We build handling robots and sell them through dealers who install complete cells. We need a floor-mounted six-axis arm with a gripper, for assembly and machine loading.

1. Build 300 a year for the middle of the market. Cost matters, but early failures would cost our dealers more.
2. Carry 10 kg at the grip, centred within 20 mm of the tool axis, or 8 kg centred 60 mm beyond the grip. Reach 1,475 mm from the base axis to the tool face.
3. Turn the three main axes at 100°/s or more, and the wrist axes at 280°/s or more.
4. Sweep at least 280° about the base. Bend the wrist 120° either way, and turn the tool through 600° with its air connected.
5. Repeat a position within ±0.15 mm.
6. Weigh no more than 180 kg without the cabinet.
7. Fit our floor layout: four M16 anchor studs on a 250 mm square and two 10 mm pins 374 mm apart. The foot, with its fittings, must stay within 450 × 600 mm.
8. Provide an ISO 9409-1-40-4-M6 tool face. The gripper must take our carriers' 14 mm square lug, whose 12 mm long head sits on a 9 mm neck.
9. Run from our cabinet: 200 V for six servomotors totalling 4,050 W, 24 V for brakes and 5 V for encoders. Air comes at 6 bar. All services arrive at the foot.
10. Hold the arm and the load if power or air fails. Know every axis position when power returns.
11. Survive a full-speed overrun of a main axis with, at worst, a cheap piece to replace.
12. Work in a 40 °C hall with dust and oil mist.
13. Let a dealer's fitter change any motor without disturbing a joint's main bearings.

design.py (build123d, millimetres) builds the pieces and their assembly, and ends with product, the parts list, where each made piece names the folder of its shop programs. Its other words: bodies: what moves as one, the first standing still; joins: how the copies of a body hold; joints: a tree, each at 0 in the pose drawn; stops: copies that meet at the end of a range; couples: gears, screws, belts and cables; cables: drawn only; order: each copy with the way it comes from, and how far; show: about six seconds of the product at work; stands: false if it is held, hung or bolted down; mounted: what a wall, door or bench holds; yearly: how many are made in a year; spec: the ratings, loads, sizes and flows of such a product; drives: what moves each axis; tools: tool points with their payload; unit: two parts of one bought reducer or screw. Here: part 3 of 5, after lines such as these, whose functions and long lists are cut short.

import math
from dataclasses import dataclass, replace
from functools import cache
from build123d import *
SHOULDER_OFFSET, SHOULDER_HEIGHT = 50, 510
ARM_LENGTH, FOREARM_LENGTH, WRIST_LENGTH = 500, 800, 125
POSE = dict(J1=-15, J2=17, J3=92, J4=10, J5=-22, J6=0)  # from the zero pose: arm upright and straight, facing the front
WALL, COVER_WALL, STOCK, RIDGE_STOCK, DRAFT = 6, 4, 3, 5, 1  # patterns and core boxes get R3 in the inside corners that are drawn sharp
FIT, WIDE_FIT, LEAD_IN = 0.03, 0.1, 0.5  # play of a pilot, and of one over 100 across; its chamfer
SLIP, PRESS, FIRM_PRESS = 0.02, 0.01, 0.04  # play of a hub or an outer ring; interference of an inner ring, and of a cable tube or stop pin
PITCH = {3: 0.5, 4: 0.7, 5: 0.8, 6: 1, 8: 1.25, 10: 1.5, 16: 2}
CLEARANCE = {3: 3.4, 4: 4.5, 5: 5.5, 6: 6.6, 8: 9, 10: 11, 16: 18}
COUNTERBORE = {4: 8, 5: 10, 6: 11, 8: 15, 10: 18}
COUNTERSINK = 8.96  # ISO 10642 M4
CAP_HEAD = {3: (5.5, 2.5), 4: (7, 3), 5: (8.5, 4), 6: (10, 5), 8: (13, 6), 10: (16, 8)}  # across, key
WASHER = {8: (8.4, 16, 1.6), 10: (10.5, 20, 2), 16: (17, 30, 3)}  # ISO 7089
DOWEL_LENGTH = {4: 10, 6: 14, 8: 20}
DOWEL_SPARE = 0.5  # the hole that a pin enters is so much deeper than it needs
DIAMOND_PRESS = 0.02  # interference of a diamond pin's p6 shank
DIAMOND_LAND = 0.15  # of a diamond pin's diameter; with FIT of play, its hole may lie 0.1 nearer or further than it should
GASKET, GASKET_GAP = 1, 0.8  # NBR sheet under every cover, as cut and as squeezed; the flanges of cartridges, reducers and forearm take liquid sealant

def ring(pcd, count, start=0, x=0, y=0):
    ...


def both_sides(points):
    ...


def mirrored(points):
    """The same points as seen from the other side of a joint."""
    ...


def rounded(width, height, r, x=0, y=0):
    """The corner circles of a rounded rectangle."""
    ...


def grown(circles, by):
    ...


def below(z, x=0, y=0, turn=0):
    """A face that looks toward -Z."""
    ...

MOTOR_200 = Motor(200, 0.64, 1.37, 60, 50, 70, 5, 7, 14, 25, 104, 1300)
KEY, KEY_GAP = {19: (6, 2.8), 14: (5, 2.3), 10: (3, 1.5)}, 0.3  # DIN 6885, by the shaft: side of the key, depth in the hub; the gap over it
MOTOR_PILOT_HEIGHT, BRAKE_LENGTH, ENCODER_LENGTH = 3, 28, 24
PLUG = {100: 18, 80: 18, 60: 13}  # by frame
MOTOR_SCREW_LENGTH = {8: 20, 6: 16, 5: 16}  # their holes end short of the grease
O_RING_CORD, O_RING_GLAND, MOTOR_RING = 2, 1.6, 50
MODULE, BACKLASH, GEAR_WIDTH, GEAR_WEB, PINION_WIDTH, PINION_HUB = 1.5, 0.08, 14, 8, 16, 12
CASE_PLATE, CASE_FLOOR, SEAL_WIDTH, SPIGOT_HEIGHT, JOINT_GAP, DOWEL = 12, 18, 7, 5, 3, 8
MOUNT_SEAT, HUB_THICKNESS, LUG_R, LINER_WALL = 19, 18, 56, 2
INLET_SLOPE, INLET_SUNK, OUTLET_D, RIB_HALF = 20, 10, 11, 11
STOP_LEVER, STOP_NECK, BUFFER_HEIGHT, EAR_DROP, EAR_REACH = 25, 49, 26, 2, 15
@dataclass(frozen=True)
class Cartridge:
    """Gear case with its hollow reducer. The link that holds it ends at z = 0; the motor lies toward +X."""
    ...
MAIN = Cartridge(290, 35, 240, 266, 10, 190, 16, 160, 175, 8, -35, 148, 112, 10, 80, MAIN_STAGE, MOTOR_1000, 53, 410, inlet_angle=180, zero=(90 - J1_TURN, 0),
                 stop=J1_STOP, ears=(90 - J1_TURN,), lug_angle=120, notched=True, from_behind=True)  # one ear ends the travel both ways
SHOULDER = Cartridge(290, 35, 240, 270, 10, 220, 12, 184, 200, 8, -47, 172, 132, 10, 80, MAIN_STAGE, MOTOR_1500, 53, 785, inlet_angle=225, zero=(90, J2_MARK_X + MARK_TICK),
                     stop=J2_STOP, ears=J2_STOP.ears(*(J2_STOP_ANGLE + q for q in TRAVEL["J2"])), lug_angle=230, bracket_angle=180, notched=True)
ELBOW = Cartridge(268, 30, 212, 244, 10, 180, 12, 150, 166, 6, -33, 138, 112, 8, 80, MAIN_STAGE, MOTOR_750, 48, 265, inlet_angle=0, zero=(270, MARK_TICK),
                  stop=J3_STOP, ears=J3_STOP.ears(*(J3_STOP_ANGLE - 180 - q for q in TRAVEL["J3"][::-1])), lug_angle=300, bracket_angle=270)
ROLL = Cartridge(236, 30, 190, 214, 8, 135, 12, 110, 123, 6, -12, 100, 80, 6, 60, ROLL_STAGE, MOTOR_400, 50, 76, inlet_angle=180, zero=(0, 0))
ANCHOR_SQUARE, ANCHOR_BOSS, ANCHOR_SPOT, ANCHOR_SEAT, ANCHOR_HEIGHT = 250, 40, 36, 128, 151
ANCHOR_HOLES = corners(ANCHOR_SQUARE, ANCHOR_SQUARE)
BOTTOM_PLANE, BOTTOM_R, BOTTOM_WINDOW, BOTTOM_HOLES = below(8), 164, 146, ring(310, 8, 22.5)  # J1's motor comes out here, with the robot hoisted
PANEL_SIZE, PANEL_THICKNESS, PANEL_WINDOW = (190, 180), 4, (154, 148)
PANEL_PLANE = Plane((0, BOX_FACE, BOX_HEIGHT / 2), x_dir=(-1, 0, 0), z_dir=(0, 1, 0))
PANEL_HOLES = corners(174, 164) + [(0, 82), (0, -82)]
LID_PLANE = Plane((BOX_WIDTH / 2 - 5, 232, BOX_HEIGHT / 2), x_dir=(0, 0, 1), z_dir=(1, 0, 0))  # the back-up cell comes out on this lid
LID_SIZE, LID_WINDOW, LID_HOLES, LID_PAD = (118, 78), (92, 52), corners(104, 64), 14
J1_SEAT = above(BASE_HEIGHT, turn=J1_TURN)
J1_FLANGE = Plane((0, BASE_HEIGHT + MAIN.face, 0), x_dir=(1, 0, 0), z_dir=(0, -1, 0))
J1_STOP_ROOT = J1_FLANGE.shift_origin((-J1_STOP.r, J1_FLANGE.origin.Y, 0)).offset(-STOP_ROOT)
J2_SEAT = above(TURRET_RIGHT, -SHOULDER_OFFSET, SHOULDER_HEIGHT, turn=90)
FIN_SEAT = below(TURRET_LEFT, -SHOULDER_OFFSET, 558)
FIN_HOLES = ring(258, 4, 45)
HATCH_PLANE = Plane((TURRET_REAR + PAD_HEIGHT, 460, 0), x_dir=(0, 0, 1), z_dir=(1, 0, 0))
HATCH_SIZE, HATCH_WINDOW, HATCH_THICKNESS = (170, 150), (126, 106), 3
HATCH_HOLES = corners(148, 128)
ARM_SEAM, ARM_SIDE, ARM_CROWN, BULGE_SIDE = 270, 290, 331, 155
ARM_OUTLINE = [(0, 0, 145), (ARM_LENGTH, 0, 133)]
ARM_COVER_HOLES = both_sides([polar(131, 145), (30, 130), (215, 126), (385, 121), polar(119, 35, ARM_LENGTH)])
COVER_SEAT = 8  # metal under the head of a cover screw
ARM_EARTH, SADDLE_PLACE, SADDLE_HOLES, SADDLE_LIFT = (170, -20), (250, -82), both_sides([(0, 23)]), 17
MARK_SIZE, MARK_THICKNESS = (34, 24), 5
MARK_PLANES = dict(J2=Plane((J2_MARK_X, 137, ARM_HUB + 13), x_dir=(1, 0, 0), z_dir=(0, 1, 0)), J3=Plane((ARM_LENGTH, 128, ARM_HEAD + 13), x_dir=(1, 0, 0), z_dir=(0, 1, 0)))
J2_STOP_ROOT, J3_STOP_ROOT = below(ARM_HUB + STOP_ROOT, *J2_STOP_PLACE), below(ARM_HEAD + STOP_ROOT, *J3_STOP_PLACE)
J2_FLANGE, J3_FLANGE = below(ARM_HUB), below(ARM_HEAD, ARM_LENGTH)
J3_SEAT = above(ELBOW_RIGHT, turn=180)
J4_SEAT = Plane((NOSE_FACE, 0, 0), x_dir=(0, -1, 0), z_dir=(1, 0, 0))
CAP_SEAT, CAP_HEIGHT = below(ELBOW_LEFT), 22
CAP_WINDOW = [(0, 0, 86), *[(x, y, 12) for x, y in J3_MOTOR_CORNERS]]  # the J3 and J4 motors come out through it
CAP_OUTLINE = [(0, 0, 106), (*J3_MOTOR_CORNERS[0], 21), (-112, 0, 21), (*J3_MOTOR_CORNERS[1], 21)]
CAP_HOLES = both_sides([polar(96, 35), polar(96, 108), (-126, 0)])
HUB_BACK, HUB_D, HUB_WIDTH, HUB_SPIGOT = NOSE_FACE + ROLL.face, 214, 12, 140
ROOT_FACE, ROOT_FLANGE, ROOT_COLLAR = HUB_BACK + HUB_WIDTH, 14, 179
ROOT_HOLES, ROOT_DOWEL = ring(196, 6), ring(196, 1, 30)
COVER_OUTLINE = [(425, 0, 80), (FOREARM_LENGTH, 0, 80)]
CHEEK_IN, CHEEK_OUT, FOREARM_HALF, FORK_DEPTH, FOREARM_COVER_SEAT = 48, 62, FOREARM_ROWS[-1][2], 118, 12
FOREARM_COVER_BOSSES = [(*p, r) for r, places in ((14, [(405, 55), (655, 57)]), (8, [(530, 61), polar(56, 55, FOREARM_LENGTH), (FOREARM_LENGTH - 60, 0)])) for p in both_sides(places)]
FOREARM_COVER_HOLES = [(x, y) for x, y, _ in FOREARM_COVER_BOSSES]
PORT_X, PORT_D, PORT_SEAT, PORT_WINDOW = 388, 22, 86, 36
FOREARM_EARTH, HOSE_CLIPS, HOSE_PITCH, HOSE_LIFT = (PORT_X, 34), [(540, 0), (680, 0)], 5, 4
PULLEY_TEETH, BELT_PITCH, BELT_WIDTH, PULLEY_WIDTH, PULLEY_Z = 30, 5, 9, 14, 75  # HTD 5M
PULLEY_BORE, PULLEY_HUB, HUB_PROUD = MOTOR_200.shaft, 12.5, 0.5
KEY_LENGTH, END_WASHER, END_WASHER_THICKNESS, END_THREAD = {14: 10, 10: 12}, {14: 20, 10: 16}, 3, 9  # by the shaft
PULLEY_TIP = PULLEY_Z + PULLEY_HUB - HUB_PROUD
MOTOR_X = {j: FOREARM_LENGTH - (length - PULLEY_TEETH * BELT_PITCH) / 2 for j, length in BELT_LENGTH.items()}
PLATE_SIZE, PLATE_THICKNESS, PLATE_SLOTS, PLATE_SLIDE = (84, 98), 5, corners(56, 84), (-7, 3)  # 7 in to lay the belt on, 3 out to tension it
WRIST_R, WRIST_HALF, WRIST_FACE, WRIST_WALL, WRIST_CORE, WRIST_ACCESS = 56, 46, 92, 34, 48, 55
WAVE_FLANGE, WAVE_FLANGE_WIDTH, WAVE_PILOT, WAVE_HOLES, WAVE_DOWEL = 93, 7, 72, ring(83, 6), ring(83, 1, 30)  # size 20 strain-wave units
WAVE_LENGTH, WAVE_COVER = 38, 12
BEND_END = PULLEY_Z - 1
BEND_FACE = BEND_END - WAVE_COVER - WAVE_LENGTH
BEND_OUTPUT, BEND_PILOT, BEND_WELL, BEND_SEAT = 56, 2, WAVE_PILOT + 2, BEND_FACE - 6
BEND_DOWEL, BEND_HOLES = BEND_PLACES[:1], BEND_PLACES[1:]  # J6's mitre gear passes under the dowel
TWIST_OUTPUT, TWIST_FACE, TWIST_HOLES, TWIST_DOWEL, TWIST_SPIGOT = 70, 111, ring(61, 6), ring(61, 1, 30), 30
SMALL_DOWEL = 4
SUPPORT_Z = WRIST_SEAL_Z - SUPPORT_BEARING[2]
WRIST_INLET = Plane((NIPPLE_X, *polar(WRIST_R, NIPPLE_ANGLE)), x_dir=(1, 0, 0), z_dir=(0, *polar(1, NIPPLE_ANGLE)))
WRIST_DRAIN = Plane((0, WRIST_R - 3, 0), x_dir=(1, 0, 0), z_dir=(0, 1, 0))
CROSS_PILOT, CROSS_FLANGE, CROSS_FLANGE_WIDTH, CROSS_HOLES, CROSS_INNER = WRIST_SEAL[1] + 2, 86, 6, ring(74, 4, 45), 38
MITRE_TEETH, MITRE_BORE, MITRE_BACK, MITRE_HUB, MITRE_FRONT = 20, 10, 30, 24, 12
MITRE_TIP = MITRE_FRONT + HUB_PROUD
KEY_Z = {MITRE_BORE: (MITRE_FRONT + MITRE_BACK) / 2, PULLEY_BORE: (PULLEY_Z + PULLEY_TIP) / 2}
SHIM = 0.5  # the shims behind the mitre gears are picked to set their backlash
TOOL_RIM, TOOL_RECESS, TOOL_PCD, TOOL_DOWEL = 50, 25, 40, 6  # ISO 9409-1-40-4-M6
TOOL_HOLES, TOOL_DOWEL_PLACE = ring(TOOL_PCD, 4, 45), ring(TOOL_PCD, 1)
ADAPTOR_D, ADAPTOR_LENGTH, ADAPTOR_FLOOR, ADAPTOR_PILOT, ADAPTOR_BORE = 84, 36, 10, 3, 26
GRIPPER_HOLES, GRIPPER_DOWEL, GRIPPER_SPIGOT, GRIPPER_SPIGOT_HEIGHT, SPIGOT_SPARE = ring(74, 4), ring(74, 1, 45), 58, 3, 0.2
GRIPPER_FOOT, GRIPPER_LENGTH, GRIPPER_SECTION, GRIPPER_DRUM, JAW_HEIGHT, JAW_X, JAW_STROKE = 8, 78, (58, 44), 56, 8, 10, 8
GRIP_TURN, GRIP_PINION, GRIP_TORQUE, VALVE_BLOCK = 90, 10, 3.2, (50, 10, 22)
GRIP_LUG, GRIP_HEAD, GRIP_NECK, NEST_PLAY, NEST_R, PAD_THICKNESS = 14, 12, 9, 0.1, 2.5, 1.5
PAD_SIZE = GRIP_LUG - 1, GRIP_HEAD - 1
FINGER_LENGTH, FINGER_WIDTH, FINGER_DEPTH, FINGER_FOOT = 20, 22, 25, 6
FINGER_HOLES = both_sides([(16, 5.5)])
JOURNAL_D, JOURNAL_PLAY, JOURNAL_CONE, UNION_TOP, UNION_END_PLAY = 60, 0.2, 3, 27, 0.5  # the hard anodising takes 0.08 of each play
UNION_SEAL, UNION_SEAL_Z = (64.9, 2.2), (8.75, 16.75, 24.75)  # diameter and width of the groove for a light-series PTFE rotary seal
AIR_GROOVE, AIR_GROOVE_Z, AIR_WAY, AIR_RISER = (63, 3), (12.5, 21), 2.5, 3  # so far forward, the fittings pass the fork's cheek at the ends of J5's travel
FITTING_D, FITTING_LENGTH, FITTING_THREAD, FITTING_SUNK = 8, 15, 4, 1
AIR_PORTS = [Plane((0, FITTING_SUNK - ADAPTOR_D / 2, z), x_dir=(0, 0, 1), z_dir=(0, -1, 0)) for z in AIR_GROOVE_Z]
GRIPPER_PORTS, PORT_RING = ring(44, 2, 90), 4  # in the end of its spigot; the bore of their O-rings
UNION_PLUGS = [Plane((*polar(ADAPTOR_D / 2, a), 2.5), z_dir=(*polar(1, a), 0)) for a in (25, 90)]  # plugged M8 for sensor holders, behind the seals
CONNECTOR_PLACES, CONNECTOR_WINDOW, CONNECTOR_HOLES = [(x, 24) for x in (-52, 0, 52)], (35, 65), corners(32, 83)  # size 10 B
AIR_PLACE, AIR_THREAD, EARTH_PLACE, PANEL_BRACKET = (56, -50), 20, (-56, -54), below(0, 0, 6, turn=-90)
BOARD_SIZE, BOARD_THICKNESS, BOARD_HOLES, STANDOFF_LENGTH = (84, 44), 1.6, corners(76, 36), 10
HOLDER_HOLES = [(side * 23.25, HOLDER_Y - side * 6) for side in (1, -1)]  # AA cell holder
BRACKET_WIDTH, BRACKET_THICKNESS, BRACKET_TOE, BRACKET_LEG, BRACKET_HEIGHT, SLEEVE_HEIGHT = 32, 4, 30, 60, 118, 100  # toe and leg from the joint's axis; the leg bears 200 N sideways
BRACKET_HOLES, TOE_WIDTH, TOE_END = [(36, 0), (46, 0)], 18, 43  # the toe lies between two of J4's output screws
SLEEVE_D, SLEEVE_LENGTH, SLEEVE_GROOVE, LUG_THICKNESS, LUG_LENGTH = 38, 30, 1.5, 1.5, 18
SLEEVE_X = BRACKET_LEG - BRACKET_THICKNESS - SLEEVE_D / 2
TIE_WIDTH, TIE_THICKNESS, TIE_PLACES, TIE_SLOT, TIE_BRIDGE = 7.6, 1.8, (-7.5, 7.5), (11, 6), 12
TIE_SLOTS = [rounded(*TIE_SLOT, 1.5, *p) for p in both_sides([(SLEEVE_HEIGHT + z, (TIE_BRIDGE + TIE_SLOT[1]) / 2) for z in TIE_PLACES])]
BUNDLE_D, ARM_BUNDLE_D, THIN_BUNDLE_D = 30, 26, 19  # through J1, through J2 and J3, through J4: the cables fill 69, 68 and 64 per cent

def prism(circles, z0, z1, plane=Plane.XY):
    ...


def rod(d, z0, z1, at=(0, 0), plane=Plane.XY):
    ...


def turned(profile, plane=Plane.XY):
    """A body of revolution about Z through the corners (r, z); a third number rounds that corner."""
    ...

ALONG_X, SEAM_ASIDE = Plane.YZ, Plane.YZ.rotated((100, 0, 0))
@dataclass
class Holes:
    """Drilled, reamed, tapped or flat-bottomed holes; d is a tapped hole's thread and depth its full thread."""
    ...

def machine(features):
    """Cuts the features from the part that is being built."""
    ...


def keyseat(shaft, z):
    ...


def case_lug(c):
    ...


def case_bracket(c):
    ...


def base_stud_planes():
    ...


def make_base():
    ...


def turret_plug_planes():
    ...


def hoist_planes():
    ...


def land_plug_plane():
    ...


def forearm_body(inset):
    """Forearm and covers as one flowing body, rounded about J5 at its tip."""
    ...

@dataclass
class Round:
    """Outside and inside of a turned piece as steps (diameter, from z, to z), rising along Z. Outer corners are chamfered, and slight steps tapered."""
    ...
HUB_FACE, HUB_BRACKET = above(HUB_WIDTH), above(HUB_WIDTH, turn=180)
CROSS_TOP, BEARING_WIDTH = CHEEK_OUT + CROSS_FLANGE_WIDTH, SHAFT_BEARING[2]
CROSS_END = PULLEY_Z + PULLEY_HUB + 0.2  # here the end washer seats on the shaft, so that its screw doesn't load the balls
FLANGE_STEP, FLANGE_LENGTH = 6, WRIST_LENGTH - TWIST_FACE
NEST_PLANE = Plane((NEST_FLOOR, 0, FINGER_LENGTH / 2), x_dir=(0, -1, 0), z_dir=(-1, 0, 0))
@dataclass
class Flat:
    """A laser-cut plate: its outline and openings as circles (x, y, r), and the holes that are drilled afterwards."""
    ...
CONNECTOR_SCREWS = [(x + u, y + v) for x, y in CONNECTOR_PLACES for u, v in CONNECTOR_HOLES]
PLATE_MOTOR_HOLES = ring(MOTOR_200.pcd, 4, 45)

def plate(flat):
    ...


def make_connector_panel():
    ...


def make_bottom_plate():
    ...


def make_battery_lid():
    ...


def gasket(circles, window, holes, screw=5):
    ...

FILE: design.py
def make_arm_gasket():
    return gasket(grown(ARM_OUTLINE, -1), grown(ARM_OUTLINE, -22), ARM_COVER_HOLES)


def make_cap_gasket():
    return gasket(CAP_OUTLINE, CAP_WINDOW, CAP_HOLES)


def make_forearm_gasket():
    """It follows the cover's joint face; a bridge carries the ring under the middle screw."""
    outer, inner = (Pos(0, 0, -CHEEK_OUT) * (forearm_body(inset) & prism(grown(COVER_OUTLINE, -1 - inset), CHEEK_OUT, 2 * CHEEK_OUT)).faces().sort_by(Axis.Z)[0] for inset in (0, WALL))
    x, _, r = FOREARM_COVER_BOSSES[-1]
    with BuildPart() as piece:
        extrude(inner, GASKET, dir=(0, 0, 1))
        add([prism([boss], 0, GASKET) for boss in FOREARM_COVER_BOSSES[:-1]] + [block(x - r, x + r, -HUB_D, HUB_D, 0, GASKET)], mode=Mode.SUBTRACT)
        windows = piece.solids()
        extrude(outer, GASKET, dir=(0, 0, 1))
        add([*windows, *rods(CLEARANCE[4], 0, GASKET, FOREARM_COVER_HOLES)], mode=Mode.SUBTRACT)
    return piece.part


def make_finger_pad():
    return plate(Flat(PAD_THICKNESS, rounded(*PAD_SIZE, 2), []))


BRACKET_CUTS = [Holes("Screws", below(0), BRACKET_HOLES, CLEARANCE[4], BRACKET_THICKNESS + 1, jig=True)]


def make_harness_bracket():
    """The joint's axis is Z; the harness is tied to the end of the upright leg."""
    t, heel = BRACKET_THICKNESS, BRACKET_LEG
    with BuildPart() as bracket:
        with BuildSketch(Plane.XZ) as side:
            Polygon((BRACKET_TOE, 0), (heel, 0), (heel, BRACKET_HEIGHT), (heel - t, BRACKET_HEIGHT), (heel - t, t), (BRACKET_TOE, t), align=None)
            fillet(side.vertices().sort_by_distance((heel, 0, 0))[0], 2 * t)
            fillet(side.vertices().sort_by_distance((heel - t - 1, t + 1, 0))[0], t)
        extrude(amount=BRACKET_WIDTH / 2, both=True)
        with Locations(both_sides([(TOE_END, (TOE_WIDTH + BRACKET_WIDTH) / 2)])):
            Box(TOE_END, BRACKET_WIDTH, t, align=(Align.MAX, Align.CENTER, Align.MIN), mode=Mode.SUBTRACT)
        add([prism(slot, -t - 1, 1, Plane((heel, 0, 0), x_dir=(0, 0, 1), z_dir=(1, 0, 0))) for slot in TIE_SLOTS], mode=Mode.SUBTRACT)
        machine(BRACKET_CUTS)
    return bracket.part


def make_battery_board():
    with BuildPart() as board:
        with BuildSketch():
            Rectangle(*BOARD_SIZE)
            with Locations(BOARD_HOLES):
                Circle(1.6, mode=Mode.SUBTRACT)
            with Locations(HOLDER_HOLES):
                Circle(1.3, mode=Mode.SUBTRACT)
        extrude(amount=BOARD_THICKNESS)
    return board.part


# ================================================================ Bought units, to their catalogue sizes
AIR = 0.1  # running gap between the parts of a unit, whose teeth and windings are not drawn


def block(x0, x1, y0, y1, z0, z1):
    return Solid.make_box(x1 - x0, y1 - y0, z1 - z0, Plane((x0, y0, z0)))


def stack(*steps):
    """A body of revolution from steps (diameter, from z, to z)."""
    return Round(steps, chamfer=0.3).solid()


def polygon_bar(across, sides, z0, z1, plane=Plane.XY):
    return plane * Solid.extrude(Face(Wire.make_polygon([(*p, z0) for p in ring(across / math.cos(math.pi / sides), sides, 180 / sides)])), (0, 0, z1 - z0))


def unit_part(bodies, openings=()):
    with BuildPart() as part:
        add(list(bodies))
        if openings:
            add(list(openings), mode=Mode.SUBTRACT)
    return part.part


def rods(d, z0, z1, points):
    return [rod(d, z0, z1, p) for p in points]


def threads(d, z0, z1, points, pitch=None, male=False):
    return [{"male": male, "d": d, "pitch": pitch or PITCH[d], "from": [x, y, z0], "to": [x, y, z1]} for x, y in points]


PLUG_X = -11


def motor_plugs(m):
    """Where the power and the encoder cable leave their keyed plugs, toward -X."""
    return [Vector(PLUG_X - PLUG[m.frame] / 2, (m.frame + PLUG[m.frame]) / 2, z - m.length) for z in (ENCODER_LENGTH + BRAKE_LENGTH + 12, ENCODER_LENGTH / 2)]


def motor_plug(m, at):
    size = PLUG[m.frame]
    return block(at.X, at.X + size, m.frame / 5, m.frame / 2 + size, at.Z - size / 2, at.Z + size / 2)


def make_stator(m):
    back, holes = ENCODER_LENGTH + BRAKE_LENGTH - m.length, ring(m.pcd, 4, 45)
    return unit_part([prism(rounded(m.frame, m.frame, m.frame / 2 - holes[0][0]), -m.flange, 0), polygon_bar(m.frame - 2, 8, back, -m.flange),
                      stack((m.pilot - FIT, -1, MOTOR_PILOT_HEIGHT)), motor_plug(m, motor_plugs(m)[0])],
                     [*rods(CLEARANCE[m.screw], -m.flange, 0, holes), rod(m.shaft + 3 + 2 * AIR, back, MOTOR_PILOT_HEIGHT), rod(m.frame / 2 + 1, back + 8 - AIR, AIR - m.flange)])


def make_brake(m):
    back = ENCODER_LENGTH - m.length
    return unit_part([polygon_bar(m.frame - 2, 8, back, back + BRAKE_LENGTH)], [rod(m.shaft + 3 + 2 * AIR, back, back + BRAKE_LENGTH)])


def make_encoder(m):
    front = ENCODER_LENGTH - m.length
    return unit_part([stack((m.frame - 12, -m.length, front)), motor_plug(m, motor_plugs(m)[1])], [rod(m.shaft + 3 + 2 * AIR, front - 12, front)])


def fitted_key(shaft, z):
    seat = keyseat(shaft, z)
    return seat.plane * seat.key()


def keyed_bore(shaft, z0, z1):
    width, depth = KEY[shaft]
    return [rod(shaft, z0, z1), block(0, shaft / 2 + depth, -(width + SLIP) / 2, (width + SLIP) / 2, z0, z1)]


def make_rotor(m):
    """The shaft comes with its key, and in the smallest motor with a tapped end."""
    back, r, tip = ENCODER_LENGTH + BRAKE_LENGTH - m.length, m.shaft / 2, m.shaft_length
    shoulder = tip - (PULLEY_TIP - PULLEY_Z if m is MOTOR_200 else PINION_HUB + PINION_WIDTH)
    shaft = stack((m.shaft + 3, back - BRAKE_LENGTH - 10, back + 8), (m.frame / 2, back + 8, -m.flange), (m.shaft + 3, -m.flange, shoulder), (m.shaft - SLIP, shoulder, tip))
    if m is MOTOR_200:
        return unit_part([shaft, fitted_key(m.shaft, (shoulder + tip) / 2)], [rod(4, tip - END_THREAD, tip)])
    width, depth = KEY[m.shaft]
    return unit_part([shaft, block(0, r + depth - KEY_GAP, (SLIP - width) / 2, (width - SLIP) / 2, shoulder + 2, tip - 2)])


O_RING_Z, SLEEVE_TOP, SLEEVE_COLLAR, HEAD_SUNK = 6, 8, 8, 11


def dowel_room(d, z, points):
    """Room for a dowel that lies across the joint at z."""
    return rods(d, z - DOWEL_LENGTH[d] / 2 - DOWEL_SPARE, z + DOWEL_LENGTH[d] / 2 + DOWEL_SPARE, points)


def main_bearing(c, air=0):
    return rod(c.output + 6 + 2 * air, CASE_PLATE + 2 - air, CASE_PLATE + c.reducer_flange - 2 + air)


def make_reducer_case(c):
    top = CASE_PLATE + c.reducer_flange
    body = stack((c.pilot - WIDE_FIT, 0, CASE_PLATE), (c.reducer, CASE_PLATE, top), (c.pilot - 2, top, c.face - 3))
    groove = rod(c.pilot + 1, O_RING_Z - 1.35, O_RING_Z + 1.35) - rod(c.pilot - 2 * O_RING_GLAND, 0, CASE_PLATE)
    drain = turned([(0, -30), (2, -30), (2, -11), (3, -11), (3, 0), (OUTLET_D / 2, 0), (OUTLET_D / 2, 2), (0, 2)], c.drain)
    holes = rods(c.case_screw if c.from_behind else CLEARANCE[c.case_screw], CASE_PLATE, top, c.case_holes)
    return unit_part([body], [groove, drain, *holes, *dowel_room(c.case_screw, CASE_PLATE, c.case_dowel), rod(c.output + 2 * AIR, 0, c.face), main_bearing(c, AIR)])


def make_reducer_output(c):
    """The carrier runs through the case, from the output face to the back."""
    s = c.stage
    if c.from_behind:
        holes = rods(CLEARANCE[c.output_screw], c.back, c.face, c.output_holes) + rods(COUNTERBORE[c.output_screw], c.back, c.back + HEAD_SUNK, c.output_holes)
    else:
        holes = rods(c.output_screw, c.face - 21, c.face, c.output_holes)
    return unit_part([stack((c.pilot - 18, c.back, AIR), (c.output, AIR, c.face), (c.spigot - FIT, c.face, c.face + SPIGOT_HEIGHT)), main_bearing(c)],
                     [rod(s.tube, 0, c.face + SPIGOT_HEIGHT), rod(s.sleeve + 2 * AIR, c.back, 0), rod(s.sleeve + SLEEVE_COLLAR + 2 * AIR, -AIR, SLEEVE_TOP + AIR), *holes, *dowel_room(c.output_dowel_d, c.face, c.output_dowel)])


def make_reducer_input(c):
    s = c.stage
    return unit_part([stack((s.bore - SLIP, c.gear_top - GEAR_WEB + 1, c.gear_top), (s.sleeve, c.gear_top, 0), (s.sleeve + SLEEVE_COLLAR, 0, SLEEVE_TOP))],
                     [rod(s.tube + 2, c.floor, SLEEVE_TOP), *rods(4, c.gear_top, c.gear_top + 11, s.gear_holes)])


def make_o_ring(outside):
    return Solid.make_torus((outside - O_RING_CORD) / 2, O_RING_CORD / 2)


def make_lip_seal(shaft, outside, width):
    inner, outer = shaft / 2 - 0.3, outside / 2
    return turned([(outer, 0), (outer, width), (outer - 1.5, width), (outer - 1.5, 2), (inner + 2, 2), (inner + 1.5, width - 1), (inner, width - 2), (inner + 1, 0)])


BEND_BACK, BEND_JOURNAL, TWIST_FRONT = BEND_FACE + WAVE_LENGTH, BEND_FACE + 5, WRIST_FACE + 4


def make_bend_reducer_case():
    top, nose = CHEEK_OUT + WAVE_FLANGE_WIDTH, BEND_FACE + BEND_PILOT + 1
    return unit_part([stack((WAVE_PILOT - 1, nose, CHEEK_IN), (WAVE_PILOT - FIT, CHEEK_IN, CHEEK_OUT), (WAVE_FLANGE, CHEEK_OUT, top), (60, top, BEND_END))],
                     [rod(BEND_OUTPUT + 2 * AIR, nose, BEND_BACK), rod(17 + 2 * AIR, BEND_BACK, PULLEY_Z), *rods(CLEARANCE[4], CHEEK_OUT, top, WAVE_HOLES), *dowel_room(SMALL_DOWEL, CHEEK_OUT, WAVE_DOWEL)])


def make_bend_reducer_output():
    return unit_part([stack((BEND_OUTPUT - FIT, BEND_FACE, BEND_BACK - AIR))],
                     [rod(48 + 2 * AIR, BEND_BACK - 10, BEND_BACK), rod(12 + 2 * AIR, BEND_JOURNAL - AIR, BEND_BACK), *rods(5, BEND_FACE, BEND_FACE + 12, BEND_HOLES), *dowel_room(SMALL_DOWEL, BEND_FACE, BEND_DOWEL)])


def make_bend_reducer_input():
    wave = BEND_BACK - 10 + AIR
    shaft = stack((12, BEND_JOURNAL, wave), (48, wave, BEND_BACK - AIR), (17, BEND_BACK - AIR, PULLEY_Z), (PULLEY_BORE - SLIP, PULLEY_Z, PULLEY_TIP))
    return unit_part([shaft, fitted_key(PULLEY_BORE, KEY_Z[PULLEY_BORE])], [rod(4, PULLEY_TIP - END_THREAD, PULLEY_TIP)])


def make_twist_reducer_case():
    top = WRIST_FACE + WAVE_FLANGE_WIDTH
    return unit_part([stack((36, 50, 72), (WAVE_PILOT - FIT, 72, WRIST_FACE), (WAVE_FLANGE, WRIST_FACE, top), (TWIST_OUTPUT + 5, top, TWIST_FACE - 2))],
                     [rod(TWIST_OUTPUT + 2 * AIR, TWIST_FRONT, TWIST_FACE), rod(14 + 2 * AIR, 50, TWIST_FRONT), *rods(CLEARANCE[4], WRIST_FACE, top, WAVE_HOLES), *dowel_room(SMALL_DOWEL, WRIST_FACE, WAVE_DOWEL)])


def make_twist_reducer_output():
    return unit_part([stack((TWIST_OUTPUT, TWIST_FRONT + AIR, TWIST_FACE), (TWIST_SPIGOT - FIT, TWIST_FACE, TWIST_FACE + 2.5))],
                     [rod(28 + 2 * AIR, TWIST_FRONT, TWIST_FRONT + 8), *rods(4, TWIST_FACE - 9, TWIST_FACE, TWIST_HOLES), *dowel_room(SMALL_DOWEL, TWIST_FACE, TWIST_DOWEL)])


def make_twist_reducer_input():
    shaft = stack((MITRE_BORE - SLIP, MITRE_TIP, MITRE_BACK + SHIM), (14, MITRE_BACK + SHIM, TWIST_FRONT + AIR), (28, TWIST_FRONT + AIR, TWIST_FRONT + 8 - AIR))
    return unit_part([shaft], [*keyseat(MITRE_BORE, KEY_Z[MITRE_BORE]).solids(), rod(4, MITRE_TIP, MITRE_TIP + END_THREAD)])


def make_mitre_gear():
    """The pitch cone's apex is the origin."""
    r, lean, inner = MODULE * MITRE_TEETH / 2, math.sqrt(0.5), 0.72
    heel = [(r + h * lean, side * w, r - h * lean) for side in (1, -1) for h, w in ((-2.4, 1.35), (0, 1.1), (1.5, 0.48))[::side]]
    tooth = Solid.make_loft([Wire.make_polygon(heel), Wire.make_polygon([Vector(p) * inner for p in heel])], True)
    root = (r - 1.3, r + 1.3)
    cone = turned([(0, MITRE_FRONT), (root[0] * MITRE_FRONT / root[1], MITRE_FRONT), (root[0] * 1.02, root[1] * 1.02), (MITRE_HUB / 2, 19), (MITRE_HUB / 2, MITRE_BACK), (0, MITRE_BACK)])
    return unit_part([cone, *[Rot(0, 0, 360 * k / MITRE_TEETH) * tooth for k in range(MITRE_TEETH)]], keyed_bore(MITRE_BORE, 0, MITRE_BACK))


PULLEY_R = PULLEY_TEETH * BELT_PITCH / (2 * math.pi) - 0.57


def make_pulley():
    rim, grooves = 1.5, ring(2 * PULLEY_R - 1.1, PULLEY_TEETH, 6)
    wheel = unit_part([stack((51, 0, rim), (2 * PULLEY_R, rim, PULLEY_WIDTH - rim), (51, PULLEY_WIDTH - rim, PULLEY_WIDTH))], rods(3.1, rim, PULLEY_WIDTH - rim, grooves))
    return unit_part([wheel], [*keyed_bore(PULLEY_BORE, 0, PULLEY_WIDTH), rod(END_WASHER[PULLEY_BORE] + 1, PULLEY_HUB, PULLEY_WIDTH), rod(4, 0, 26, (0, PULLEY_WIDTH / 2), ALONG_X)])


def make_key(shaft):
    return unit_part([fitted_key(shaft, KEY_Z[shaft])])


def make_end_washer(shaft):
    bore, top = CLEARANCE[4] / 2, END_WASHER_THICKNESS
    return turned([(bore, 0), (END_WASHER[shaft] / 2, 0), (END_WASHER[shaft] / 2, top, 1), (COUNTERSINK / 2, top), (bore, top + bore - COUNTERSINK / 2)])


def make_belt(joint):
    wheels, low = [(MOTOR_X[joint], 0, PULLEY_R), (FOREARM_LENGTH, 0, PULLEY_R)], PULLEY_Z + (PULLEY_WIDTH - BELT_WIDTH) / 2
    return unit_part([prism(grown(wheels, 1.8), low, low + BELT_WIDTH)], [prism(wheels, low, low + BELT_WIDTH)])


def make_bearing_ring(size, outer):
    bore, outside, width = size
    split = bore + 0.32 * (outside - bore)
    balls = Pos(0, 0, width / 2) * Solid.make_torus(split / 2 + 0.5, width / 5 + AIR * outer)
    return unit_part([rod(outside, 0, width)], [rod(split + 2 * AIR, 0, width), balls]) if outer else unit_part([rod(split, 0, width), balls], [rod(bore, 0, width)])


def make_buffer(stop):
    return unit_part([stack((2 * stop.neck, STOP_NECK - BUFFER_HEIGHT, STOP_NECK))], [rod(stop.neck - 0.5, 0, STOP_NECK)])


def make_grease_nipple():
    return unit_part([stack((6, -6, 0)), polygon_bar(8, 6, 0, 3), stack((4.5, 3, 6), (6.5, 6, 10))])


def make_cable_tie():
    heel = BRACKET_LEG - 0.2
    band = [(SLEEVE_X, 0, SLEEVE_D / 2 - SLEEVE_GROOVE), (heel, 0.1 - TIE_BRIDGE / 2, 0.2), (heel, TIE_BRIDGE / 2 - 0.1, 0.2)]
    return unit_part([prism(grown(band, TIE_THICKNESS), -TIE_WIDTH / 2, TIE_WIDTH / 2)], [prism(band, -TIE_WIDTH, TIE_WIDTH)])


def make_harness_sleeve(bore):
    """Slit rubber; the ties close it on the bundle and draw it against the bracket."""
    half, wide = SLEEVE_LENGTH / 2, TIE_WIDTH / 2 + 0.2
    grooves = [rod(SLEEVE_D + 1, z - wide, z + wide) - rod(SLEEVE_D - 2 * SLEEVE_GROOVE, -half, half) for z in TIE_PLACES]
    return unit_part([Round([(SLEEVE_D, -half, half)], [(bore, -half, half)], 1).solid()], grooves)


def make_saddle():
    """The harness runs along X."""
    middle = (0, SADDLE_LIFT)
    return unit_part([prism(rounded(15, 58, 3), 0, SADDLE_FOOT), rod(2 * SADDLE_LIFT - 1, -7, 7, middle, ALONG_X)], [rod(ARM_BUNDLE_D, -8, 8, middle, ALONG_X), *rods(CLEARANCE[5], 0, SADDLE_FOOT, SADDLE_HOLES)])


SADDLE_FOOT = 1.5
HOSE_D, HOSE_PLACES = 4, both_sides([(0, HOSE_PITCH / 2)])


def make_blanking_plug():
    lip = -COVER_WALL - 3
    return Round([(PORT_D + 2, lip, lip + 2), (PORT_D, lip + 2, 0), (PORT_D + 6, 0, 3)]).solid() - rod(PORT_D - 6, lip, -1)


def make_grommet():
    return unit_part([make_blanking_plug()], rods(HOSE_D, -2, 3, HOSE_PLACES))


def make_hose_clip():
    return unit_part([prism(rounded(14, 14, 2), 0, 2 * HOSE_LIFT - 1)], [rod(HOSE_D, -8, 8, (y, HOSE_LIFT), ALONG_X) for _, y in HOSE_PLACES])


CONNECTOR_BACK = 18


def make_connector():
    """Bulkhead housing with its insert, a latch at the top and a catch below."""
    w, h = CONNECTOR_WINDOW
    return unit_part([prism(rounded(43, 93, 4), 0, 4), prism(rounded(43, 73, 5), 4, 28), prism(rounded(w - 1, h - 1, 3), -CONNECTOR_BACK, 0), block(-11, 11, 36, 43, 8, 34), block(-5, 5, -41, -36, 16, 24)],
                     [prism(rounded(w, h, 3), 16, 28), *rods(CLEARANCE[4], 0, 4, CONNECTOR_HOLES)])


def make_air_inlet():
    barbs = [(-5, 0), (5, 0)]
    return unit_part([stack((AIR_THREAD, -14, 0)), polygon_bar(30, 6, 0, 8), stack((28, 8, 34)), *rods(9, 34, 46, barbs)], rods(4, -14, 46, barbs))


def make_air_inlet_nut():
    return unit_part([polygon_bar(26, 6, 0, 5)], [rod(AIR_THREAD, 0, 5)])


def make_earth_lug():
    return unit_part([rod(9, 0, LUG_THICKNESS), block(0, LUG_LENGTH, -2, 2, 0, LUG_THICKNESS), block(9, LUG_LENGTH, -2, 2, 0, 4)], [rod(4.3, 0, LUG_THICKNESS)])


def make_toothed_washer():
    return unit_part([rod(8, 0, 0.5)], [rod(4.3, 0, 0.5), *rods(1.2, 0, 0.5, ring(8, 8))])


def make_gripper_body():
    (w, t), top = GRIPPER_SECTION, GRIPPER_LENGTH
    drum = Plane((0, 0, 42), x_dir=(1, 0, 0), z_dir=(0, 1, 0))
    ways = [Rot(0, 0, a) * part for a in (0, 180) for part in (block(JAW_X - JAW_STROKE, JAW_X + 16, -7 - AIR, 7 + AIR, top - 5, top), block(JAW_X - JAW_STROKE, JAW_X + 16, -10 - AIR, 10 + AIR, top - 8 - AIR, top - 5 + AIR))]
    ways += [block(-JAW_X - 17, JAW_X + 17, -10 - AIR, 10 + AIR, top - 12 - AIR, top - 8), rod(6 + 2 * AIR, top - 30 - AIR, top - 12)]
    ports, (long, deep, high), level = rods(AIR_RISER, -GRIPPER_SPIGOT_HEIGHT, GRIPPER_FOOT / 2, GRIPPER_PORTS), VALVE_BLOCK, GRIPPER_FOOT + 16
    valve = block(-long / 2, long / 2, -t / 2 - deep, -t / 2, level - high / 2, level + high / 2)
    rib, strip = prism(rounded(7, GRIPPER_DRUM - 10, 3), 30, 32, drum), block(-w / 2 - 3, -w / 2, -8, 8, top - 44, top - 2)
    return unit_part([stack((GRIPPER_SPIGOT - FIT, -GRIPPER_SPIGOT_HEIGHT, 0), (ADAPTOR_D, 0, GRIPPER_FOOT)), prism(rounded(w, t, 4), GRIPPER_FOOT, top), drum * stack((GRIPPER_DRUM, 0, 26), (GRIPPER_DRUM - 6, 26, 30)), valve, rib, strip],
                     [*ways, *ports, *rods(CLEARANCE[5], 0, GRIPPER_FOOT, GRIPPER_HOLES), *dowel_room(SMALL_DOWEL, 0, GRIPPER_DOWEL), *[rod(5, 27, 30, p, drum) for p in ring(40, 4, 45)]])


def make_gripper_jaw():
    """Its rack runs past the pinion."""
    half, rack = FINGER_WIDTH / 2, GRIP_PINION / 2 + AIR
    return unit_part([block(0, FINGER_WIDTH, -half, half, AIR, JAW_HEIGHT), block(0, 16, -7, 7, -5, AIR), block(0, 16, -10, 10, -8, -5), block(0, 16, rack, 10, -12, -8), block(-16, 0, rack, 10, -12, -8 - AIR)], rods(4, 1, JAW_HEIGHT, FINGER_HOLES))


def make_gripper_pinion():
    return stack((6, GRIPPER_LENGTH - 30, GRIPPER_LENGTH - 12), (GRIP_PINION, GRIPPER_LENGTH - 12, GRIPPER_LENGTH - 8 - AIR))


def make_air_fitting():
    """Its round body is tightened by a hexagon in the bore."""
    return unit_part([stack((5, -FITTING_THREAD, 0), (FITTING_D, 0, FITTING_LENGTH))], [polygon_bar(AIR_WAY, 6, -FITTING_THREAD, FITTING_LENGTH), rod(HOSE_D, 2, FITTING_LENGTH)])


def make_union_seal():
    groove, width = UNION_SEAL
    return Round([(groove + 0.2, 0.1 - width / 2, width / 2 - 0.1)], [(JOURNAL_D - 0.5, 0.1 - width / 2, width / 2 - 0.1)], 0.7).solid()


@cache
def make_screw(size):
    """ISO 4762 cap screw, ISO 7380 button screw, ISO 10642 countersunk screw or ISO 4026 set screw."""
    standard, _, sizes = size.partition(" M")
    d, length = map(int, sizes.split("x"))
    head, key = CAP_HEAD[d]
    shank = [(0, -length), (d / 2 - 0.5, -length), (d / 2, 0.5 - length), (d / 2, 0)]
    if standard == "ISO4026":
        return unit_part([turned(shank + [(0, 0)])], [polygon_bar(d / 2, 6, -2.5, 0)])
    if standard == "ISO10642":
        return unit_part([turned(shank[:-1] + [(d / 2, (d - COUNTERSINK) / 2), (COUNTERSINK / 2, 0), (0, 0)])], [polygon_bar(2.5, 6, -1.5, 0)])
    if standard == "ISO7380":
        r, top = {3: 2.85, 5: 4.75, 8: 7, 10: 8.75}[d], 0.55 * d
        return unit_part([turned(shank + [(r, 0), (r, 0.08 * d), (0.75 * r, 0.38 * d), (0.42 * r, top), (0, top)])], [polygon_bar(0.6 * d, 6, top / 2, top)])
    return unit_part([turned(shank + [(head / 2, 0), (head / 2, 0.9 * d), (head / 2 - 0.1 * d, d), (0, d)])], [polygon_bar(key, 6, 0.45 * d, d)])


def make_dowel(d):
    return Round([(d, 0, DOWEL_LENGTH[d])], chamfer=d / 10).solid()


def make_diamond_pin(d):
    """The round half is pressed in. The other half is relieved along X, and bears on two lands only."""
    length, land = DOWEL_LENGTH[d], DIAMOND_LAND * d
    relief = length / 2 - LEAD_IN
    rhombus = [(0.4 * d, 0), (land / 2, d / 2), (-land / 2, d / 2)]
    head = Solid.extrude(Face(Wire.make_polygon([(side * x, side * y, relief) for side in (1, -1) for x, y in rhombus])), (0, 0, length))
    return unit_part([Round([(d + DIAMOND_PRESS, 0, relief)], chamfer=d / 10).solid(), Round([(d - FIT, 0, length)], chamfer=d / 10).solid() & head])


def make_washer(bore, outside, thickness):
    return unit_part([rod(outside, 0, thickness)], [rod(bore, 0, thickness)])


def make_anchor_stud():
    """It goes on 125 into the floor, where resin holds it; only what stands above the floor is drawn"""
    return turned([(0, 0), (8, 0), (8, ANCHOR_HEIGHT - 1), (7, ANCHOR_HEIGHT), (0, ANCHOR_HEIGHT)])


def make_anchor_nut():
    return unit_part([polygon_bar(24, 6, 0, 14.8)], [rod(16, 0, 14.8)])


def make_standoff():
    return unit_part([rod(4.2, 0, STANDOFF_LENGTH)], [rod(3, 0, STANDOFF_LENGTH)])


# ================================================================ Where each link stands
AT_BASE = Rot(0, 0, -POSE["J1"])
AT_TURRET = Plane.YZ.location
AT_ARM = AT_TURRET * Pos(-SHOULDER_OFFSET, SHOULDER_HEIGHT) * Rot(0, 0, 90 + POSE["J2"])
AT_ELBOW = AT_ARM * Pos(ARM_LENGTH, 0) * Rot(0, 0, POSE["J3"])
AT_FOREARM = AT_ELBOW * Rot(POSE["J4"], 0, 0)
AT_BEND = AT_FOREARM * Pos(FOREARM_LENGTH, 0)
AT_WRIST = AT_BEND * Rot(0, 0, POSE["J5"])
AT_NOSE = AT_WRIST * ALONG_X.location
AT_FLANGE = AT_NOSE * Rot(0, 0, POSE["J6"]) * Pos(0, 0, TWIST_FACE)
AT_TOOL = AT_FLANGE * Pos(0, 0, FLANGE_LENGTH)
AT_UNION = AT_NOSE * Pos(0, 0, WRIST_LENGTH)
AT_FITTINGS = [AT_UNION * port.location for port in AIR_PORTS]
AT_GRIPPER = AT_TOOL * Pos(0, 0, ADAPTOR_LENGTH)
AT_JAWS = [AT_GRIPPER * Rot(0, 0, a) * Pos(JAW_X, 0, GRIPPER_LENGTH) for a in (0, 180)]
AT_PADS = [at * Pos(0, 0, JAW_HEIGHT) * NEST_PLANE.location for at in AT_JAWS]
AT_HUB = AT_FOREARM * ALONG_X.location * Pos(0, 0, HUB_BACK)

OVER, ON_GASKET, UNDER_COVER = Rot(180, 0, 0), Pos(0, 0, GASKET_GAP), Pos(0, 0, -(GASKET + GASKET_GAP) / 2)
AT_PANEL, AT_BOTTOM, AT_LID = (AT_BASE * plane.location * ON_GASKET for plane in (PANEL_PLANE, BOTTOM_PLANE, LID_PLANE))
AT_FINS, AT_HATCH = (AT_TURRET * plane.location * ON_GASKET for plane in (FIN_SEAT, HATCH_PLANE))
AT_ARM_COVER, AT_CAP = AT_ARM * ON_GASKET, AT_ELBOW * CAP_SEAT.location * ON_GASKET
AT_BOARD = AT_LID * Pos(0, 0, HATCH_THICKNESS - STANDOFF_LENGTH) * OVER
AT_MARKS = [AT_ARM * plane.location for plane in MARK_PLANES.values()]
AT_SADDLE = AT_ARM * Pos(*SADDLE_PLACE, ARM_SEAM)
AT_SIDES = dict(J5=AT_FOREARM, J6=AT_FOREARM * OVER)
AT_COVERS = {j: at * ON_GASKET for j, at in AT_SIDES.items()}
AT_PLATES = {j: at * Pos(MOTOR_X[j], 0, CHEEK_OUT) for j, at in AT_SIDES.items()}
AT_CROSS_HOUSING = AT_BEND * OVER
AT_CROSS_SHAFT = AT_WRIST * OVER * Rot(0, 0, 180 / MITRE_TEETH)


@dataclass
class Drive:
    """A cartridge in its place: the link that carries it, the link that it turns, and that link's seat."""
    c: Cartridge
    carrier: str
    link: str
    at: Location
    seat: Location
    stop_pin: Location = None

    @property
    def motor(self):
        return self.c.motor

    @property
    def output(self):
        return self.seat * OVER * Pos(0, 0, -self.c.face)

    @property
    def motor_at(self):
        return self.at * Pos(self.c.stage.centres, 0, self.c.motor_face)

    @property
    def rotor(self):
        return self.motor_at * Rot(0, 0, 180 / self.c.stage.pinion_teeth * (1 - self.c.stage.pinion_teeth % 2))

    @property
    def pinion(self):
        return self.rotor * Pos(0, 0, self.motor.shaft_length - PINION_HUB - PINION_WIDTH)

    @property
    def gear(self):
        return self.at * Pos(0, 0, self.c.gear_top - GEAR_WIDTH)

    @property
    def back(self):
        return self.at * below(self.c.motor_face).location

    @property
    def tube(self):
        return self.output * Pos(0, 0, self.c.face + SPIGOT_HEIGHT)

    @property
    def inlet(self):
        return self.at * self.c.inlet.location

    @property
    def drain(self):
        return self.at * self.c.drain.location


DRIVES = dict(
    J1=Drive(MAIN, "base", "turret", AT_BASE * J1_SEAT.location, AT_TURRET * J1_FLANGE.location, AT_TURRET * J1_STOP_ROOT.location),
    J2=Drive(SHOULDER, "turret", "upper arm", AT_TURRET * J2_SEAT.location, AT_ARM * J2_FLANGE.location, AT_ARM * J2_STOP_ROOT.location),
    J3=Drive(ELBOW, "elbow", "upper arm", AT_ELBOW * J3_SEAT.location, AT_ARM * J3_FLANGE.location, AT_ARM * J3_STOP_ROOT.location),
    J4=Drive(ROLL, "elbow", "forearm", AT_ELBOW * J4_SEAT.location, AT_HUB * OVER))
J1, J2, J3, J4 = DRIVES.values()
MAIN_AXES = [J1, J2, J3]
BEND_RATIO, BEND_RATED, TWIST_RATIO, TWIST_RATED = 80, 34, 50, 25
AT_MOTORS = {j: d.motor_at for j, d in DRIVES.items()} | {j: at * Rot(0, 0, 90) for j, at in AT_PLATES.items()}
MOTORS = {j: d.motor for j, d in DRIVES.items()} | dict(J5=MOTOR_200, J6=MOTOR_200)
AT_PULLEYS = [*(AT_MOTORS[j] * Pos(0, 0, PULLEY_Z - CHEEK_OUT) for j in AT_SIDES), AT_BEND * Pos(0, 0, PULLEY_Z), AT_CROSS_SHAFT * Pos(0, 0, PULLEY_Z)]
PULLEY_BODIES = ["J5 rotor", "J6 rotor", "J5 input", "cross shaft"]
AT_BRACKETS = [AT_PANEL * PANEL_BRACKET.location, *(d.at * case_bracket(d.c).location for d in (J2, J3)), AT_HUB * HUB_BRACKET.location]
BRACKET_BODIES = ["base", "turret", "elbow", "forearm"]
AT_SLEEVES = [at * Pos(SLEEVE_X, 0, SLEEVE_HEIGHT) for at in AT_BRACKETS]
AT_SHAFT_BEARINGS = [AT_CROSS_HOUSING * Pos(0, 0, z) for z in (CROSS_INNER, CROSS_TOP - BEARING_WIDTH)]
AT_SUPPORT = AT_CROSS_HOUSING * Pos(0, 0, SUPPORT_Z)
AT_MITRES = {"J6 input": AT_NOSE, "cross shaft": AT_CROSS_SHAFT}
AT_PULLEY_WASHERS = [*(at * Pos(0, 0, PULLEY_HUB) for at in AT_PULLEYS[:-1]), AT_CROSS_SHAFT * Pos(0, 0, CROSS_END)]
AT_MITRE_WASHERS = [at * below(MITRE_FRONT).location for at in AT_MITRES.values()]
AT_WRIST_INLET, AT_WRIST_DRAIN = AT_WRIST * WRIST_INLET.location, AT_WRIST * WRIST_DRAIN.location
AT_LUGS = {d.carrier: d.at * case_lug(d.c).location for d in MAIN_AXES} | {
    "upper arm": AT_ARM * Pos(*ARM_EARTH, ARM_SEAM), "forearm": AT_FOREARM * Pos(*FOREARM_EARTH, CHEEK_OUT) * Rot(0, 0, -90),
    "panel": AT_PANEL * Pos(*EARTH_PLACE) * OVER * Rot(0, 0, -90)}
LUG_BODIES = {name: "base" if name == "panel" else name for name in AT_LUGS}


def spots(at, points, z=0):
    return [at * Pos(*p, z) for p in points]


def radial(at, points, z=0):
    """Spots whose X points away from the axis."""
    return [at * Pos(x, y, z) * Rot(0, 0, math.degrees(math.atan2(y, x))) for x, y in points]


def cap(d, length):
    return f"ISO4762 M{d}x{length}"


def set_screw(at, shaft, z, length):
    """Its tip bears on the key, along -X."""
    return f"ISO4026 M4x{length}", [at * Pos(shaft / 2 + KEY[shaft][1] - KEY_GAP + length, 0, z) * Rot(0, 90, 0)]


def end_screw(washer):
    return "ISO10642 M4x10", [washer * Pos(0, 0, END_WASHER_THICKNESS)]


def cartridge_screws(j, d):
    """J1's reducer is screwed from below, because the turret's roof keeps a driver from above. The case screws of J1 and the output screws of J2 and J3 have washers."""
    c, m, s = d.c, d.motor, d.c.stage
    if c.from_behind:
        case = cap(c.case_screw, 100), spots(d.back, mirrored(c.case_holes), WASHER[c.case_screw][2])
        output = cap(c.output_screw, 80), spots(d.output * OVER, c.output_holes, -c.back - HEAD_SUNK)
    else:
        length, grip = (25, HUB_WIDTH) if c is ROLL else (35, HUB_THICKNESS + WASHER[c.output_screw][2])
        case = cap(c.case_screw, 25), spots(d.at, c.case_holes, CASE_PLATE + c.reducer_flange)
        output = cap(c.output_screw, length), spots(d.output, c.output_holes, c.face + grip)
    return {
        f"{j} mount": (d.carrier, cap(c.mount_screw, 35), spots(d.at, c.mount_holes, MOUNT_SEAT)),
        f"{j} case": (d.carrier, *case),
        f"{j} output": (d.link, *output),
        f"{j} motor": (d.carrier, cap(m.screw, MOTOR_SCREW_LENGTH[m.screw]), spots(d.motor_at * OVER, ring(m.pcd, 4, 45), m.flange)),
        f"{j} gear": (f"{j} input", cap(4, 16), spots(d.gear * OVER, s.gear_holes, GEAR_WEB - GEAR_WIDTH)),
        f"{j} pinion": (f"{j} rotor", *set_screw(d.pinion, s.pinion_bore, PINION_HUB / 2, 6)),
        f"{j} drain": (d.carrier, cap(6, 10), [d.drain * Pos(0, 0, 1)]),
    }


SCREWS = {  # name: body, size, places. All but the drain and earth screws go in with thread locker.
    **{name: group for j, d in DRIVES.items() for name, group in cartridge_screws(j, d).items()},
    **{f"{name} earth": (LUG_BODIES[name], cap(4, 6 if name == "panel" else 8), [at * Pos(0, 0, LUG_THICKNESS + 0.5)]) for name, at in AT_LUGS.items()},
    **{f"bracket {k}": (body, cap(4, 8 if body == "base" else 12), spots(at, BRACKET_HOLES, BRACKET_THICKNESS)) for k, (body, at) in enumerate(zip(BRACKET_BODIES, AT_BRACKETS), 1)},
    **{f"pulley {k}": (body, *set_screw(at, PULLEY_BORE, PULLEY_WIDTH / 2, 10)) for k, (body, at) in enumerate(zip(PULLEY_BODIES, AT_PULLEYS), 1)},
    **{f"pulley end {k}": (body, *end_screw(at)) for k, (body, at) in enumerate(zip(PULLEY_BODIES, AT_PULLEY_WASHERS), 1)},
    **{f"mitre end {k}": (body, *end_screw(at)) for k, (body, at) in enumerate(zip(AT_MITRES, AT_MITRE_WASHERS), 1)},
    **{f"{j} motor": ("forearm", cap(5, 12), spots(AT_MOTORS[j] * OVER, PLATE_MOTOR_HOLES, MOTOR_200.flange)) for j in AT_SIDES},
    **{f"{j} plate": ("forearm", cap(5, 12), spots(at, PLATE_SLOTS, PLATE_THICKNESS)) for j, at in AT_PLATES.items()},
    **{f"{j} cover": ("forearm", cap(4, 20), spots(at, FOREARM_COVER_HOLES, CHEEK_OUT + FOREARM_COVER_SEAT)) for j, at in AT_COVERS.items()},
    **{f"finger {k}": (f"jaw {k}", cap(4, 12), spots(at, FINGER_HOLES, JAW_HEIGHT + FINGER_FOOT)) for k, at in enumerate(AT_JAWS, 1)},
    **{f"base stud {k}": ("base", cap(8, 10), [AT_BASE * p.location]) for k, p in enumerate(base_stud_planes())},
    **{f"turret plug {k}": ("turret", "ISO7380 M8x8", [AT_TURRET * p.location]) for k, p in enumerate(turret_plug_planes())},
    **{f"hoist plug {k}": ("turret", "ISO7380 M10x10", [AT_TURRET * p.location]) for k, p in enumerate(hoist_planes())},
    **{f"union plug {k}": ("wrist", "ISO7380 M8x8", [AT_UNION * p.location]) for k, p in enumerate(UNION_PLUGS)},
    "land plug": ("upper arm", "ISO7380 M8x8", [AT_ARM * land_plug_plane().location]),
    "panel": ("base", "ISO7380 M5x12", spots(AT_PANEL, PANEL_HOLES, PANEL_THICKNESS)),
    "bottom plate": ("base", "ISO7380 M5x12", spots(AT_BOTTOM, BOTTOM_HOLES, HATCH_THICKNESS)),
    "battery lid": ("base", "ISO7380 M5x12", spots(AT_LID, LID_HOLES, HATCH_THICKNESS)),
    "connectors": ("base", cap(4, 8), spots(AT_PANEL, CONNECTOR_SCREWS, PANEL_THICKNESS + 4)),
    "board": ("base", "ISO7380 M3x6", spots(AT_BOARD, BOARD_HOLES, BOARD_THICKNESS)),
    "ribbed cover": ("turret", cap(6, 20), spots(AT_FINS, FIN_HOLES, COVER_SEAT)),
    "access plate": ("turret", "ISO7380 M5x12", spots(AT_HATCH, HATCH_HOLES, HATCH_THICKNESS)),
    "arm cover": ("upper arm", cap(5, 16), spots(AT_ARM_COVER, ARM_COVER_HOLES, ARM_SEAM + COVER_SEAT)),
    "zero marks": ("upper arm", cap(5, 12), [at * Pos(0, 0, MARK_THICKNESS) for at in AT_MARKS]),
    "saddle": ("upper arm", cap(5, 12), spots(AT_SADDLE, SADDLE_HOLES, SADDLE_FOOT)),
    "elbow cap": ("elbow", cap(5, 16), spots(AT_CAP, CAP_HOLES, COVER_SEAT)),
    "forearm root": ("forearm", cap(8, 25), spots(AT_HUB, ROOT_HOLES, HUB_WIDTH + ROOT_FLANGE)),
    "J5 case": ("forearm", cap(4, 16), spots(AT_BEND, WAVE_HOLES, CHEEK_OUT + WAVE_FLANGE_WIDTH)),
    "J5 output": ("wrist", cap(5, 16), spots(AT_WRIST * OVER, BEND_HOLES, -BEND_SEAT)),
    "cross housing": ("forearm", cap(4, 16), spots(AT_CROSS_HOUSING, CROSS_HOLES, CROSS_TOP)),
    "J6 case": ("wrist", cap(4, 16), spots(AT_NOSE, WAVE_HOLES, WRIST_FACE + WAVE_FLANGE_WIDTH)),
    "wrist drain": ("wrist", cap(6, 10), [AT_WRIST_DRAIN * Pos(0, 0, 1)]),
    "J6 output": ("flange", cap(4, 12), spots(AT_FLANGE, TWIST_HOLES, FLANGE_STEP)),
    "adaptor": ("flange", cap(6, 20), spots(AT_TOOL, TOOL_HOLES, ADAPTOR_FLOOR)),
    "gripper": ("flange", cap(5, 16), spots(AT_GRIPPER, GRIPPER_HOLES, GRIPPER_FOOT)),
}
SCREW_KINDS = {"ISO4762": "Cap screw", "ISO7380": "Button screw", "ISO10642": "Countersunk screw", "ISO4026": "Set screw"}
WASHED = {"J1 case": 8, "J2 output": 10, "J3 output": 8}  # the screws that have washers, and their thread
LINKS = {"base": "Base-1", "turret": "Turret-1", "upper arm": "Upper arm-1", "elbow": "Elbow housing-1", "forearm": "Roll hub-1"}
GEAR_CASES = dict(J1="Main", J2="Shoulder", J3="Elbow", J4="Roll")
# A round dowel or a pilot places each part, and a diamond pin clocks it, so that their distance may scatter.
ROUND_DOWEL, DIAMOND_PINS = "Dowel", {d: f"Diamond pin {d}x{length}" for d, length in DOWEL_LENGTH.items()}
DOWELS = {  # name: body, piece, places on the joint's face, the piece that it is pressed into
    **{f"{j} mount": (d.carrier, ROUND_DOWEL, spots(d.at, d.c.dowel_holes[:1]), LINKS[d.carrier]) for j, d in DRIVES.items()},
    **{f"{j} mount, far": (d.carrier, DIAMOND_PINS[DOWEL], radial(d.at, d.c.dowel_holes[1:]), LINKS[d.carrier]) for j, d in DRIVES.items()},
    **{f"{j} case": (d.carrier, DIAMOND_PINS[d.c.case_screw], radial(d.at, d.c.case_dowel, CASE_PLATE), f"{GEAR_CASES[j]} gear case-1") for j, d in DRIVES.items()},
    **{f"{j} output": (d.link, DIAMOND_PINS[d.c.output_dowel_d], radial(d.seat, d.c.output_dowel), LINKS[d.link]) for j, d in DRIVES.items()},
    "forearm root": ("forearm", DIAMOND_PINS[ROLL.output_dowel_d], radial(AT_HUB * OVER, mirrored(ROOT_DOWEL), -HUB_WIDTH), "Forearm-1"),
    "J5 case": ("forearm", DIAMOND_PINS[SMALL_DOWEL], radial(AT_BEND, WAVE_DOWEL, CHEEK_OUT), "Forearm-1"),
    "J5 output": ("wrist", DIAMOND_PINS[SMALL_DOWEL], radial(AT_WRIST, BEND_DOWEL, BEND_FACE), "Wrist body-1"),
    "J6 case": ("wrist", DIAMOND_PINS[SMALL_DOWEL], radial(AT_NOSE, WAVE_DOWEL, WRIST_FACE), "Wrist body-1"),
    "J6 output": ("flange", DIAMOND_PINS[SMALL_DOWEL], radial(AT_FLANGE * OVER, mirrored(TWIST_DOWEL)), "Tool flange-1"),
    "tool": ("flange", DIAMOND_PINS[TOOL_DOWEL], radial(AT_TOOL, TOOL_DOWEL_PLACE), "Tool flange-1"),
    "gripper": ("flange", DIAMOND_PINS[SMALL_DOWEL], radial(AT_GRIPPER, GRIPPER_DOWEL), "Tool adaptor-1"),
}


def screws(size):
    """Every screw of one size, in its place."""
    return [at * make_screw(size) for _, kind, places in SCREWS.values() if kind == size for at in places]


def screw_name(size):
    return " ".join((SCREW_KINDS[size.split()[0]], size.split()[1]))


def numbered(table, group, name):
    """The copies of one group, counted on from the earlier groups of the same size."""
    size, places = table[group][1:3]
    before = sum(len(table[g][2]) for g in list(table)[: list(table).index(group)] if table[g][1] == size)
    return [f"{name}-{before + k + 1}" for k in range(len(places))]


def screw_copies(group):
    return numbered(SCREWS, group, screw_name(SCREWS[group][1]))


def dowel_places(piece, d):
    return [at * Pos(0, 0, -DOWEL_LENGTH[d] / 2) for _, kind, places, _ in DOWELS.values() if kind == piece for at in places]


def diamond_pins(d):
    return placed(make_diamond_pin(d), dowel_places(DIAMOND_PINS[d], d))


def dowel_copies(group):
    return numbered(DOWELS, group, DOWELS[group][1])


def washers(d):
    return [at * OVER * make_washer(*WASHER[d]) for group, size in WASHED.items() if size == d for at in SCREWS[group][2]]


def washer_copies(group):
    return numbered({g: (None, d, SCREWS[g][2]) for g, d in WASHED.items()}, group, f"Washer M{WASHED[group]}")


def placed(part, places):
    return [at * part for at in places]


if __name__ == "__main__":
    cartridges = list(DRIVES.values())
    assembly = Compound(children=[
        AT_BASE * make_base(),  # Base-1
        AT_PANEL * make_connector_panel(),  # Connector panel-1
        AT_BOTTOM * make_bottom_plate(),  # Bottom plate-1
        AT_LID * make_battery_lid(),  # Battery lid-1
        *placed(make_connector(), spots(AT_PANEL, CONNECTOR_PLACES, PANEL_THICKNESS)),  # Connector
        AT_PANEL * Pos(*AIR_PLACE, PANEL_THICKNESS) * make_air_inlet(),  # Air inlet-1
        AT_PANEL * Pos(*AIR_PLACE, -5) * make_air_inlet_nut(),  # Air inlet nut-1
        *placed(make_earth_lug(), AT_LUGS.values()),  # Earth lug
        *placed(make_toothed_washer(), [at * Pos(0, 0, LUG_THICKNESS) for at in AT_LUGS.values()]),  # Toothed washer
        *placed(make_standoff(), [at * OVER for at in spots(AT_LID, BOARD_HOLES, HATCH_THICKNESS)]),  # Standoff
        AT_BOARD * make_battery_board(),  # Battery board-1
        *placed(make_washer(*WASHER[16]), spots(AT_BASE, ANCHOR_HOLES, ANCHOR_SEAT)),  # Anchor washer
        *placed(make_anchor_nut(), spots(AT_BASE, ANCHOR_HOLES, ANCHOR_SEAT + WASHER[16][2])),  # Anchor nut
